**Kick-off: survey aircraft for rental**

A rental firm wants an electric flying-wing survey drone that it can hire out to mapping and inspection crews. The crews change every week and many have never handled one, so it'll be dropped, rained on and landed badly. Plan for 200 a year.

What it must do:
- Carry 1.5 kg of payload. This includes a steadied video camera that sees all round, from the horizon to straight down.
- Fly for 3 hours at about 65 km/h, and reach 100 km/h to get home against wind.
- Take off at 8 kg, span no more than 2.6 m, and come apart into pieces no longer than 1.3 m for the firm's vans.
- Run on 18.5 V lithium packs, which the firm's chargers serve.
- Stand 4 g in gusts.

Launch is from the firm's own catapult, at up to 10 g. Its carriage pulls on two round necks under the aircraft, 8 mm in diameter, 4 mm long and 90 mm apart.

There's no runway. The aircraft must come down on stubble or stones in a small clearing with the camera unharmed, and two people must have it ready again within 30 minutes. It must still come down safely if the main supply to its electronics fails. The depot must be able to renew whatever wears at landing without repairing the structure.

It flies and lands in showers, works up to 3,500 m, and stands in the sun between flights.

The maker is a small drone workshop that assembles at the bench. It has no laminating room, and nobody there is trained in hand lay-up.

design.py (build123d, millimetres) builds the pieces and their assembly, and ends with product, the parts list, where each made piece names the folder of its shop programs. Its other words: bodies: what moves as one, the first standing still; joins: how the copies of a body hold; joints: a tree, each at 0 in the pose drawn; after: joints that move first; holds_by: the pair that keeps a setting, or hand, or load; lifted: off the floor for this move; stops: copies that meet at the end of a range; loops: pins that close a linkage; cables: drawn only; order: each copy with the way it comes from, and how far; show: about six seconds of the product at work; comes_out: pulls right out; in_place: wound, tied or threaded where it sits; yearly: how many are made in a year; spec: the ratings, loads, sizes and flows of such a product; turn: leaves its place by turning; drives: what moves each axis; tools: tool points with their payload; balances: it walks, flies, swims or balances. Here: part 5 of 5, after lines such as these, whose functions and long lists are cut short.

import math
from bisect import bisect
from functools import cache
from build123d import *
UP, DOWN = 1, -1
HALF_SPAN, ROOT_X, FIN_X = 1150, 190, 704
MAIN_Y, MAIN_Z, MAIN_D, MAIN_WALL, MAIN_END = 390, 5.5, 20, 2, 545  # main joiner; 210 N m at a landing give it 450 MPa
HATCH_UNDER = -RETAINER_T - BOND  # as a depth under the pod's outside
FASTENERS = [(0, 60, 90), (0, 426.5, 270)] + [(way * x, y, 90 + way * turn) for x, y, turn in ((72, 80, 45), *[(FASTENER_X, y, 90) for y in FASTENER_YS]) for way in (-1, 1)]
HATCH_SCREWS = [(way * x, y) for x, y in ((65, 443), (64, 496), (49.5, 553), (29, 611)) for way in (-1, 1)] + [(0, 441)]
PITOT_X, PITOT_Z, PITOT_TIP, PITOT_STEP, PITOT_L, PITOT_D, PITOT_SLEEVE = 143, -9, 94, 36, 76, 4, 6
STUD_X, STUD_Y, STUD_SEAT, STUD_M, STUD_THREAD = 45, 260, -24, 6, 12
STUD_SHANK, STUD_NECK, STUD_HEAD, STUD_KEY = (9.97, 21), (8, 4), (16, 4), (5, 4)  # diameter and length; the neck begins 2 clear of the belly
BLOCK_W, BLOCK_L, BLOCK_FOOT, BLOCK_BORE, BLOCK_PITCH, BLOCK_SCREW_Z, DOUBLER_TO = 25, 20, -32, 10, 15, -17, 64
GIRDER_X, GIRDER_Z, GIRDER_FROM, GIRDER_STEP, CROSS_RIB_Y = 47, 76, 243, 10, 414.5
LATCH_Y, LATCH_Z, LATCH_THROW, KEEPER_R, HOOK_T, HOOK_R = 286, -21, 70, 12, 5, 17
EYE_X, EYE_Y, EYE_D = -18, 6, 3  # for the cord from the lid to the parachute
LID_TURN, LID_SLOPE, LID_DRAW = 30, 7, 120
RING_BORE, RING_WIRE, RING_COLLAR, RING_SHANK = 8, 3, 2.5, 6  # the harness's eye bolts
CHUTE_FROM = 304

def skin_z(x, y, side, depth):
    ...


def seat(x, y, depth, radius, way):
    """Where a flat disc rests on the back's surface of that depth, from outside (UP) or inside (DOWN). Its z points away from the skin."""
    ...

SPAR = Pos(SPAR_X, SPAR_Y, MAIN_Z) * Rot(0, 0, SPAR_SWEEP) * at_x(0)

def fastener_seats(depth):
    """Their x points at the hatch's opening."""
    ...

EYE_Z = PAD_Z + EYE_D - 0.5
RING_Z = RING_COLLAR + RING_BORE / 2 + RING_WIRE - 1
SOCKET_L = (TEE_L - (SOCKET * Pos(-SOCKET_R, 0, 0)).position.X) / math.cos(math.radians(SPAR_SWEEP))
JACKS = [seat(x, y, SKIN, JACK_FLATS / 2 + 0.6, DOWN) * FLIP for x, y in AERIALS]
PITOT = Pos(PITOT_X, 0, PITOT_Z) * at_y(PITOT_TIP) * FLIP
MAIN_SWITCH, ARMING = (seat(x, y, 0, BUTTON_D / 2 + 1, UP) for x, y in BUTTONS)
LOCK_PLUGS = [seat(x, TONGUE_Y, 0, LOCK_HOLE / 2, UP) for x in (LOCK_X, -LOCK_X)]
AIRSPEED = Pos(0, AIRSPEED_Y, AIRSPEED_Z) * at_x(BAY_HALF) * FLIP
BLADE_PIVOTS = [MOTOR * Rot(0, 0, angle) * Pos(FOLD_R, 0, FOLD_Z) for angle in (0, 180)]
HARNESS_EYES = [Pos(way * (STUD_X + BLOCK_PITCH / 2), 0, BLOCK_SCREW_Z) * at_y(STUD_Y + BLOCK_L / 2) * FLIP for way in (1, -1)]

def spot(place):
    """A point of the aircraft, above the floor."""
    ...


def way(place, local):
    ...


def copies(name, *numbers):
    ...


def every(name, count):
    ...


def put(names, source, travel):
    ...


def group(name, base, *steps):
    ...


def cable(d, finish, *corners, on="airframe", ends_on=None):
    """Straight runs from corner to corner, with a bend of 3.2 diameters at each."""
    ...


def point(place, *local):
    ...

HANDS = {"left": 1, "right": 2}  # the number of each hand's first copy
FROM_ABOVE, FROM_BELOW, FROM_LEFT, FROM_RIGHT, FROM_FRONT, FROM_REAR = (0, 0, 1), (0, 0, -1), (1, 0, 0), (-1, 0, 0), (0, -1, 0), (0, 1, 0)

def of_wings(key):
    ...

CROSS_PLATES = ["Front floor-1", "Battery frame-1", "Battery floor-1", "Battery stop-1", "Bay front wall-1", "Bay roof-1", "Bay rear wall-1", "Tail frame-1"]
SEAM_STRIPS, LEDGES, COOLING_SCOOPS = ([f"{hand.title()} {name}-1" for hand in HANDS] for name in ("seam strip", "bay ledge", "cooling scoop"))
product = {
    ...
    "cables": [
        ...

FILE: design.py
        cable(3.4, "clear silicone", *[point(PITOT * Pos(0, 0, PITOT_L - 2) * Rot(35, 0, 0), 0, 0, z) for z in (10, 22)], point(AIRSPEED, -28, -3, 5.5), point(AIRSPEED, -16, -3, 5.5)),
        # The harness's front legs. With the risers they span the centre of mass, and the air's load in the descent, so the aircraft hangs level
        *[cable(3, "yellow fabric", point(eye, 0, 0, RING_Z + RING_BORE / 2 + RING_WIRE), (eye.position.X, CHUTE_FROM, BLOCK_SCREW_Z)) for eye in HARNESS_EYES],
        # From the lid to the parachute's bag, in which its metre of slack is stowed
        cable(1.5, "yellow fabric", (EYE_X, CHUTE_FROM + 2, EYE_Z), (EYE_X, CHUTE_FROM - 2, EYE_Z), (EYE_X, CHUTE_FROM - 7, EYE_Z), (EYE_X, LATCH_Y + EYE_Y, EYE_Z), ends_on="lid"),
    ],
    "order": [
        group("latch", "Latch bracket-1", put(every("Bracket insert", 2), FROM_ABOVE, 15), put(["Latch servo case-1", "Latch servo output-1", "Latch servo arm-1"], FROM_BELOW, 25), put(every("Latch servo screw", 2), FROM_LEFT, 20),
              {"put": ["Latch hook-1"], "path": [[5, 0, 0], [0, 0, -20]]}, put("Hook screw-1", FROM_LEFT, 15), put("Lid spring-1", FROM_BELOW, 15)),
        *[group(f"{hand} root", f"Root rib-{n}", put([f"Wing lock-{n}", f"Wing socket-{n}"], inboard, 30), put(f"Wing lock insert-{n}", FROM_BELOW, 25))
          for (hand, n), inboard in zip(HANDS.items(), (FROM_RIGHT, FROM_LEFT))],
        group("lid", "Parachute lid-1", put(["Lid keeper-1", "Lid tongue-1", "Lid rib-1"], FROM_ABOVE, 40), put("Keeper pin-1", FROM_LEFT, 45)),
        group("belly", "Lower shell-1", {"put": ["Pitot probe-1"], "path": [[0, 52, 0], [0, 0, 30]]}, put("Pitot saddle-1", FROM_ABOVE, 30)),
        group("back", "Upper shell-1", put(every("Hatch nut", len(HATCH_SCREWS)), FROM_BELOW, 110),
              *[put(f"Hatch receptacle-{n}", way(place, (1, 0, 0)), 20) for n, place in enumerate(fastener_seats(0), 1)], put(["Front gasket-1", "Rear gasket-1"], FROM_ABOVE, 80),
              *[step for n, place in enumerate(JACKS, 1) for step in (put(f"Aerial jack-{n}", way(place, (0, 0, -1)), 30), put(f"Aerial nut-{n}", way(place, (0, 0, 1)), 20))],
              *[step for n, (name, place) in enumerate((("Main switch-1", MAIN_SWITCH), ("Arming button-1", ARMING)), 1)
                for step in (put(name, way(place, (0, 0, 1)), 35), put(f"Button nut-{n}", way(place, (0, 0, -1)), 30))]),
        group("front hatch", "Front hatch-1", *[put(names, FROM_BELOW, 70) for names in ("Hatch cross rib-1", every("Hatch girder", 2), "Hatch arch-1", every("Hatch edge rib", 2), every("Pack shoe", 2), every("Shoe mat", 2))],
              put(COOLING_SCOOPS, FROM_ABOVE, 70), put("Landing pad-1", FROM_ABOVE, 30)),
        group("rear hatch", "Rear hatch-1", put("Air scoop-1", FROM_ABOVE, 30)),
        group("motor", "Motor mount-1", put(every("Phase grommet", 3), FROM_REAR, 15), put(["Motor base-1", "Motor stator-1", "Motor rotor-1"], FROM_REAR, 20),
              put(every("Motor screw, thread lock", 4), FROM_FRONT, 15)),
        group("pan drive", "Turret mount-1", put(every("Snubber grommet", 4), FROM_ABOVE, 15), put(["Gimbal stator-1", "Gimbal rotor-1"], FROM_BELOW, 25), put(every("Pan stator screw", 4), FROM_ABOVE, 15),
              put(["Slip ring body-1", "Slip ring rotor-1"], FROM_ABOVE, 25), put(every("Slip ring screw", 2), FROM_ABOVE, 15),
              put("Pan platform-1", FROM_BELOW, 15), put("Platform grommet-1", FROM_BELOW, 15), put(every("Pan rotor screw", 4), FROM_BELOW, 15)),
        group("bearing arm", "Yoke arm-2", put(["Tilt bearing outer ring-1", "Tilt bearing inner ring-1"], FROM_LEFT, 10),
              put("Balance weight-1", FROM_LEFT, 15), put(every("Weight screw", 2), FROM_RIGHT, 15)),
        group("lens", "Lens bezel-1", put("Lens window-1", FROM_BELOW, 15)),
        group("tilt drive", "Left ball shell-1", put(["Gimbal stator-2", "Gimbal rotor-2"], FROM_LEFT, 25), put(every("Tilt rotor screw", 4), FROM_RIGHT, 35)),
        group("turret", "Right ball shell-1",
              put("Tilt pin-1", FROM_RIGHT, 20), put("Camera-1", FROM_LEFT, 50), put(every("Camera screw", 2), FROM_RIGHT, 30), put("Inertial sensor-1", FROM_LEFT, 40), put("@lens", FROM_LEFT, 45),
              put("@tilt drive", FROM_LEFT, 30), put(every("Shell screw", 4), FROM_RIGHT, 70),
              put("Yoke arm-1", FROM_LEFT, 15), put(every("Tilt stator screw", 4), FROM_LEFT, 15), put("@bearing arm", FROM_RIGHT, 20),
              put("@pan drive", FROM_ABOVE, 30), put(every("Yoke screw", 4), FROM_ABOVE, 45),
              put("Turret cheek-1", FROM_LEFT, 40), put("Turret cheek-2", FROM_RIGHT, 40), put(copies("Cheek screw", 1, 3), FROM_LEFT, 15), put(copies("Cheek screw", 2, 4), FROM_RIGHT, 15)),
        group("propeller", "Propeller hub-1", put(every("Propeller blade", 2), FROM_REAR, 30),
              *[step for n, place in enumerate(BLADE_PIVOTS, 1) for step in (put(f"Blade screw-{n}", way(place, (0, -1, 0)), 30), put(f"Blade nut-{n}", way(place, (0, 1, 0)), 15))]),
        *of_wings("order"),
        {"put": ["Keel-2"]},
        *[put(plate, FROM_LEFT, 200) for plate in CROSS_PLATES],
        put("Keel-1", FROM_LEFT, 20), put("Tail floor-1", FROM_REAR, 30), put(every("Tail rail", 2), FROM_REAR, 110), put("Motor bulkhead-1", FROM_REAR, 20), put(every("Bulkhead nut", 4), FROM_ABOVE, 50),
        put(["Main pod sleeve-1", "Rear pod sleeve-1"], FROM_LEFT, 300), put("@left root", FROM_LEFT, 50), put("@right root", FROM_RIGHT, 50),
        put(every("Roof nut", 4) + every("Floor nut", 8) + every("Tail nut", 2), FROM_BELOW, 80), put(every("Stud doubler", 2) + every("Stud block", 2), FROM_BELOW, 40),
        *[{"put": every(name, 4), "path": [[0, -25, 0], [0, 0, -40]]} for name in ("Block washer", "Block screw")], {"put": every("Harness eye", 2), "path": [[0, 10, 0], [0, 0, -40]]},
        put("Turret well-1", FROM_ABOVE, 150), put(every("Well insert", 4) + every("Snubber insert", 4), FROM_ABOVE, 70), put(["Edge trim-1", *LEDGES], FROM_BELOW, 30), put("@latch", FROM_BELOW, 40), put(every("Bracket screw", 2), FROM_ABOVE, 110),
        {"put": every("Battery strap", 2), "in_place": "threaded"},  # they lie open until the packs are in
        put("Parachute-1", FROM_BELOW, 80), {"put": every("Parachute riser", 2), "in_place": "tied"}, {"put": ["@lid"], "path": [[0, -5.8, -0.42], [0, 0, -90]]},
        put("@belly", FROM_BELOW, 60), put(every("Launch stud", 2), FROM_BELOW, 40), *[put(strip, FROM_ABOVE, 40) for strip in SEAM_STRIPS], put("@back", FROM_ABOVE, 110),
        put("@motor", FROM_REAR, 40), put(every("Mount screw", 4), FROM_REAR, 80),
        *[{"put": [name], "path": [[0, 0, 1], [0, 52, 0], [0, 0, 110]]} for name in ("Satellite receiver-1", "Backup battery-1")], {"put": ["Airspeed sensor-1"], "path": [[-15, 0, 0], [0, 0, 90]]},
        put(["Speed controller-1", "Command radio-1", "Payload controller-1"], FROM_ABOVE, 110), put(every("Lug screw", 6), FROM_ABOVE, 110),
        put(every("Board spacer", 8), FROM_ABOVE, 110), {"put": ["Power board-1"], "path": [[0, 0, 4], [0, -88, 0], [0, 0, 110]]}, put("Autopilot board-1", FROM_ABOVE, 110),
        put(every("Board screw", 8), FROM_ABOVE, 120),
        put([copy for name in ("Isolator lower plate", "Isolator rubber", "Isolator upper plate") for copy in every(name, 4)], FROM_ABOVE, 80),
        put("@turret", FROM_ABOVE, 200), *[put(every(name, 4), FROM_ABOVE, 60) for name in ("Isolator nut", "Snubber post", "Snubber washer", "Snubber screw")],
        put(["Main joiner-1", "Rear joiner-1"], FROM_LEFT, 750), put("@left wing", FROM_LEFT, 365), put("@right wing", FROM_RIGHT, 365), put(every("Wing lock screw", 2), FROM_ABOVE, 110),
        *[put(f"Blanking plug-{n}", way(place, (0, 0, 1)), 15) for n, place in enumerate(LOCK_PLUGS, 1)],
        put("Battery mat-1", FROM_ABOVE, 120), put("Stop cushion-1", FROM_ABOVE, 120), put("Battery pack-1", FROM_ABOVE, 120), put("Battery pack-2", FROM_ABOVE, 120),
        put(every("Screw retainer", len(HATCH_SCREWS)) + every("Stud retainer", len(FASTENERS)), FROM_ABOVE, 60), put(["@front hatch", "@rear hatch"], FROM_ABOVE, 80),
        *[put(f"Hatch screw-{n}", way(seat(x, y, 0, 1, UP), (0, 0, 1)), 20) for n, (x, y) in enumerate(HATCH_SCREWS, 1)],
        *[{**put(f"Hatch stud-{n}", way(place, (0, 0, 1)), 20), "turn": {"at": spot(place), "axis": way(place, (0, 0, 1)), "angle": 90}} for n, place in enumerate(fastener_seats(0), 1)],
        *[put(f"Aerial-{n}", way(place, (0, 0, 1)), 15) for n, place in enumerate(JACKS, 1)],
        put("@propeller", FROM_REAR, 30), put("Spinner nut-1", FROM_REAR, 20),
    ],

    "show": [
        {"move": {"propeller": 720, "left elevon": 22, "right elevon": 22, "tilt": -75}, "seconds": 1.2, "steady": True},
        {"move": {"propeller": 1440, "left elevon": -22, "right elevon": 22, "pan": 130}, "seconds": 1.2, "steady": True},
        {"move": {"propeller": 2160, "left elevon": 22, "right elevon": -22, "pan": 0, "tilt": 15}, "seconds": 1.2, "steady": True},
        {"move": {"propeller": 2520, "left elevon": 0, "right elevon": 0, "tilt": 0}, "seconds": 0.9},
        {"move": {"first blade fold": 85, "second blade fold": 85, "latch": LATCH_THROW}, "seconds": 0.8},
        {"move": {"lid.turn": LID_TURN}, "seconds": 0.4},
        {"move": {"lid.slide": LID_DRAW}, "seconds": 0.4},
    ],
    # The centre of mass lies at y = 368, 7% of the mean chord ahead of the neutral point. The elevons trim 2 degrees up at 18 m/s, and 15 at 15 m/s with the whole payload.
    "spec": {"size": [2 * HALF_SPAN, None, None], "grams": 8000, "volts": 18.5, "watts": 160, "run_hours": 3, "use": "outdoor", "rpm": 6500,
             "loads": [{"on": "Launch stud-1", "newtons": 425, "way": [0, -1, 0], "at": spot(Pos(STUD_X, STUD_Y, STUD_SEAT - STUD_SHANK[1] - STUD_NECK[1] / 2))},
                       {"on": "Wing spar-1", "newtons": 71, "way": [0, 0, 1], "at": spot(SPAR * Pos(0, 0, 346))},  # the lift outboard of the tee at 4 g
                       # A landing on the back: the wing swings on, and each girder and each leg of the arch takes half of the pad's blow
                       {"on": "Wing spar-1", "newtons": 330, "way": [0, 0, 1], "at": spot(SPAR * Pos(0, 0, SOCKET_L + 300))},
                       {"on": "Hatch girder-1", "newtons": 2300, "way": [0, 0, -1], "at": spot(Pos(GIRDER_X, 360, skin_z(GIRDER_X, 360, UP, HATCH_UNDER)))},
                       # Each of the harness's four legs as the canopy opens at 30 m/s
                       {"on": "Harness eye-1", "newtons": 275, "way": [0, 1, -1], "at": spot(HARNESS_EYES[0] * Pos(0, 0, RING_Z))},
                       {"on": "Main pod sleeve-1", "newtons": 275, "way": [0, 1, -1], "at": spot(Pos(STUD_X, MAIN_Y, MAIN_Z))}]},
}
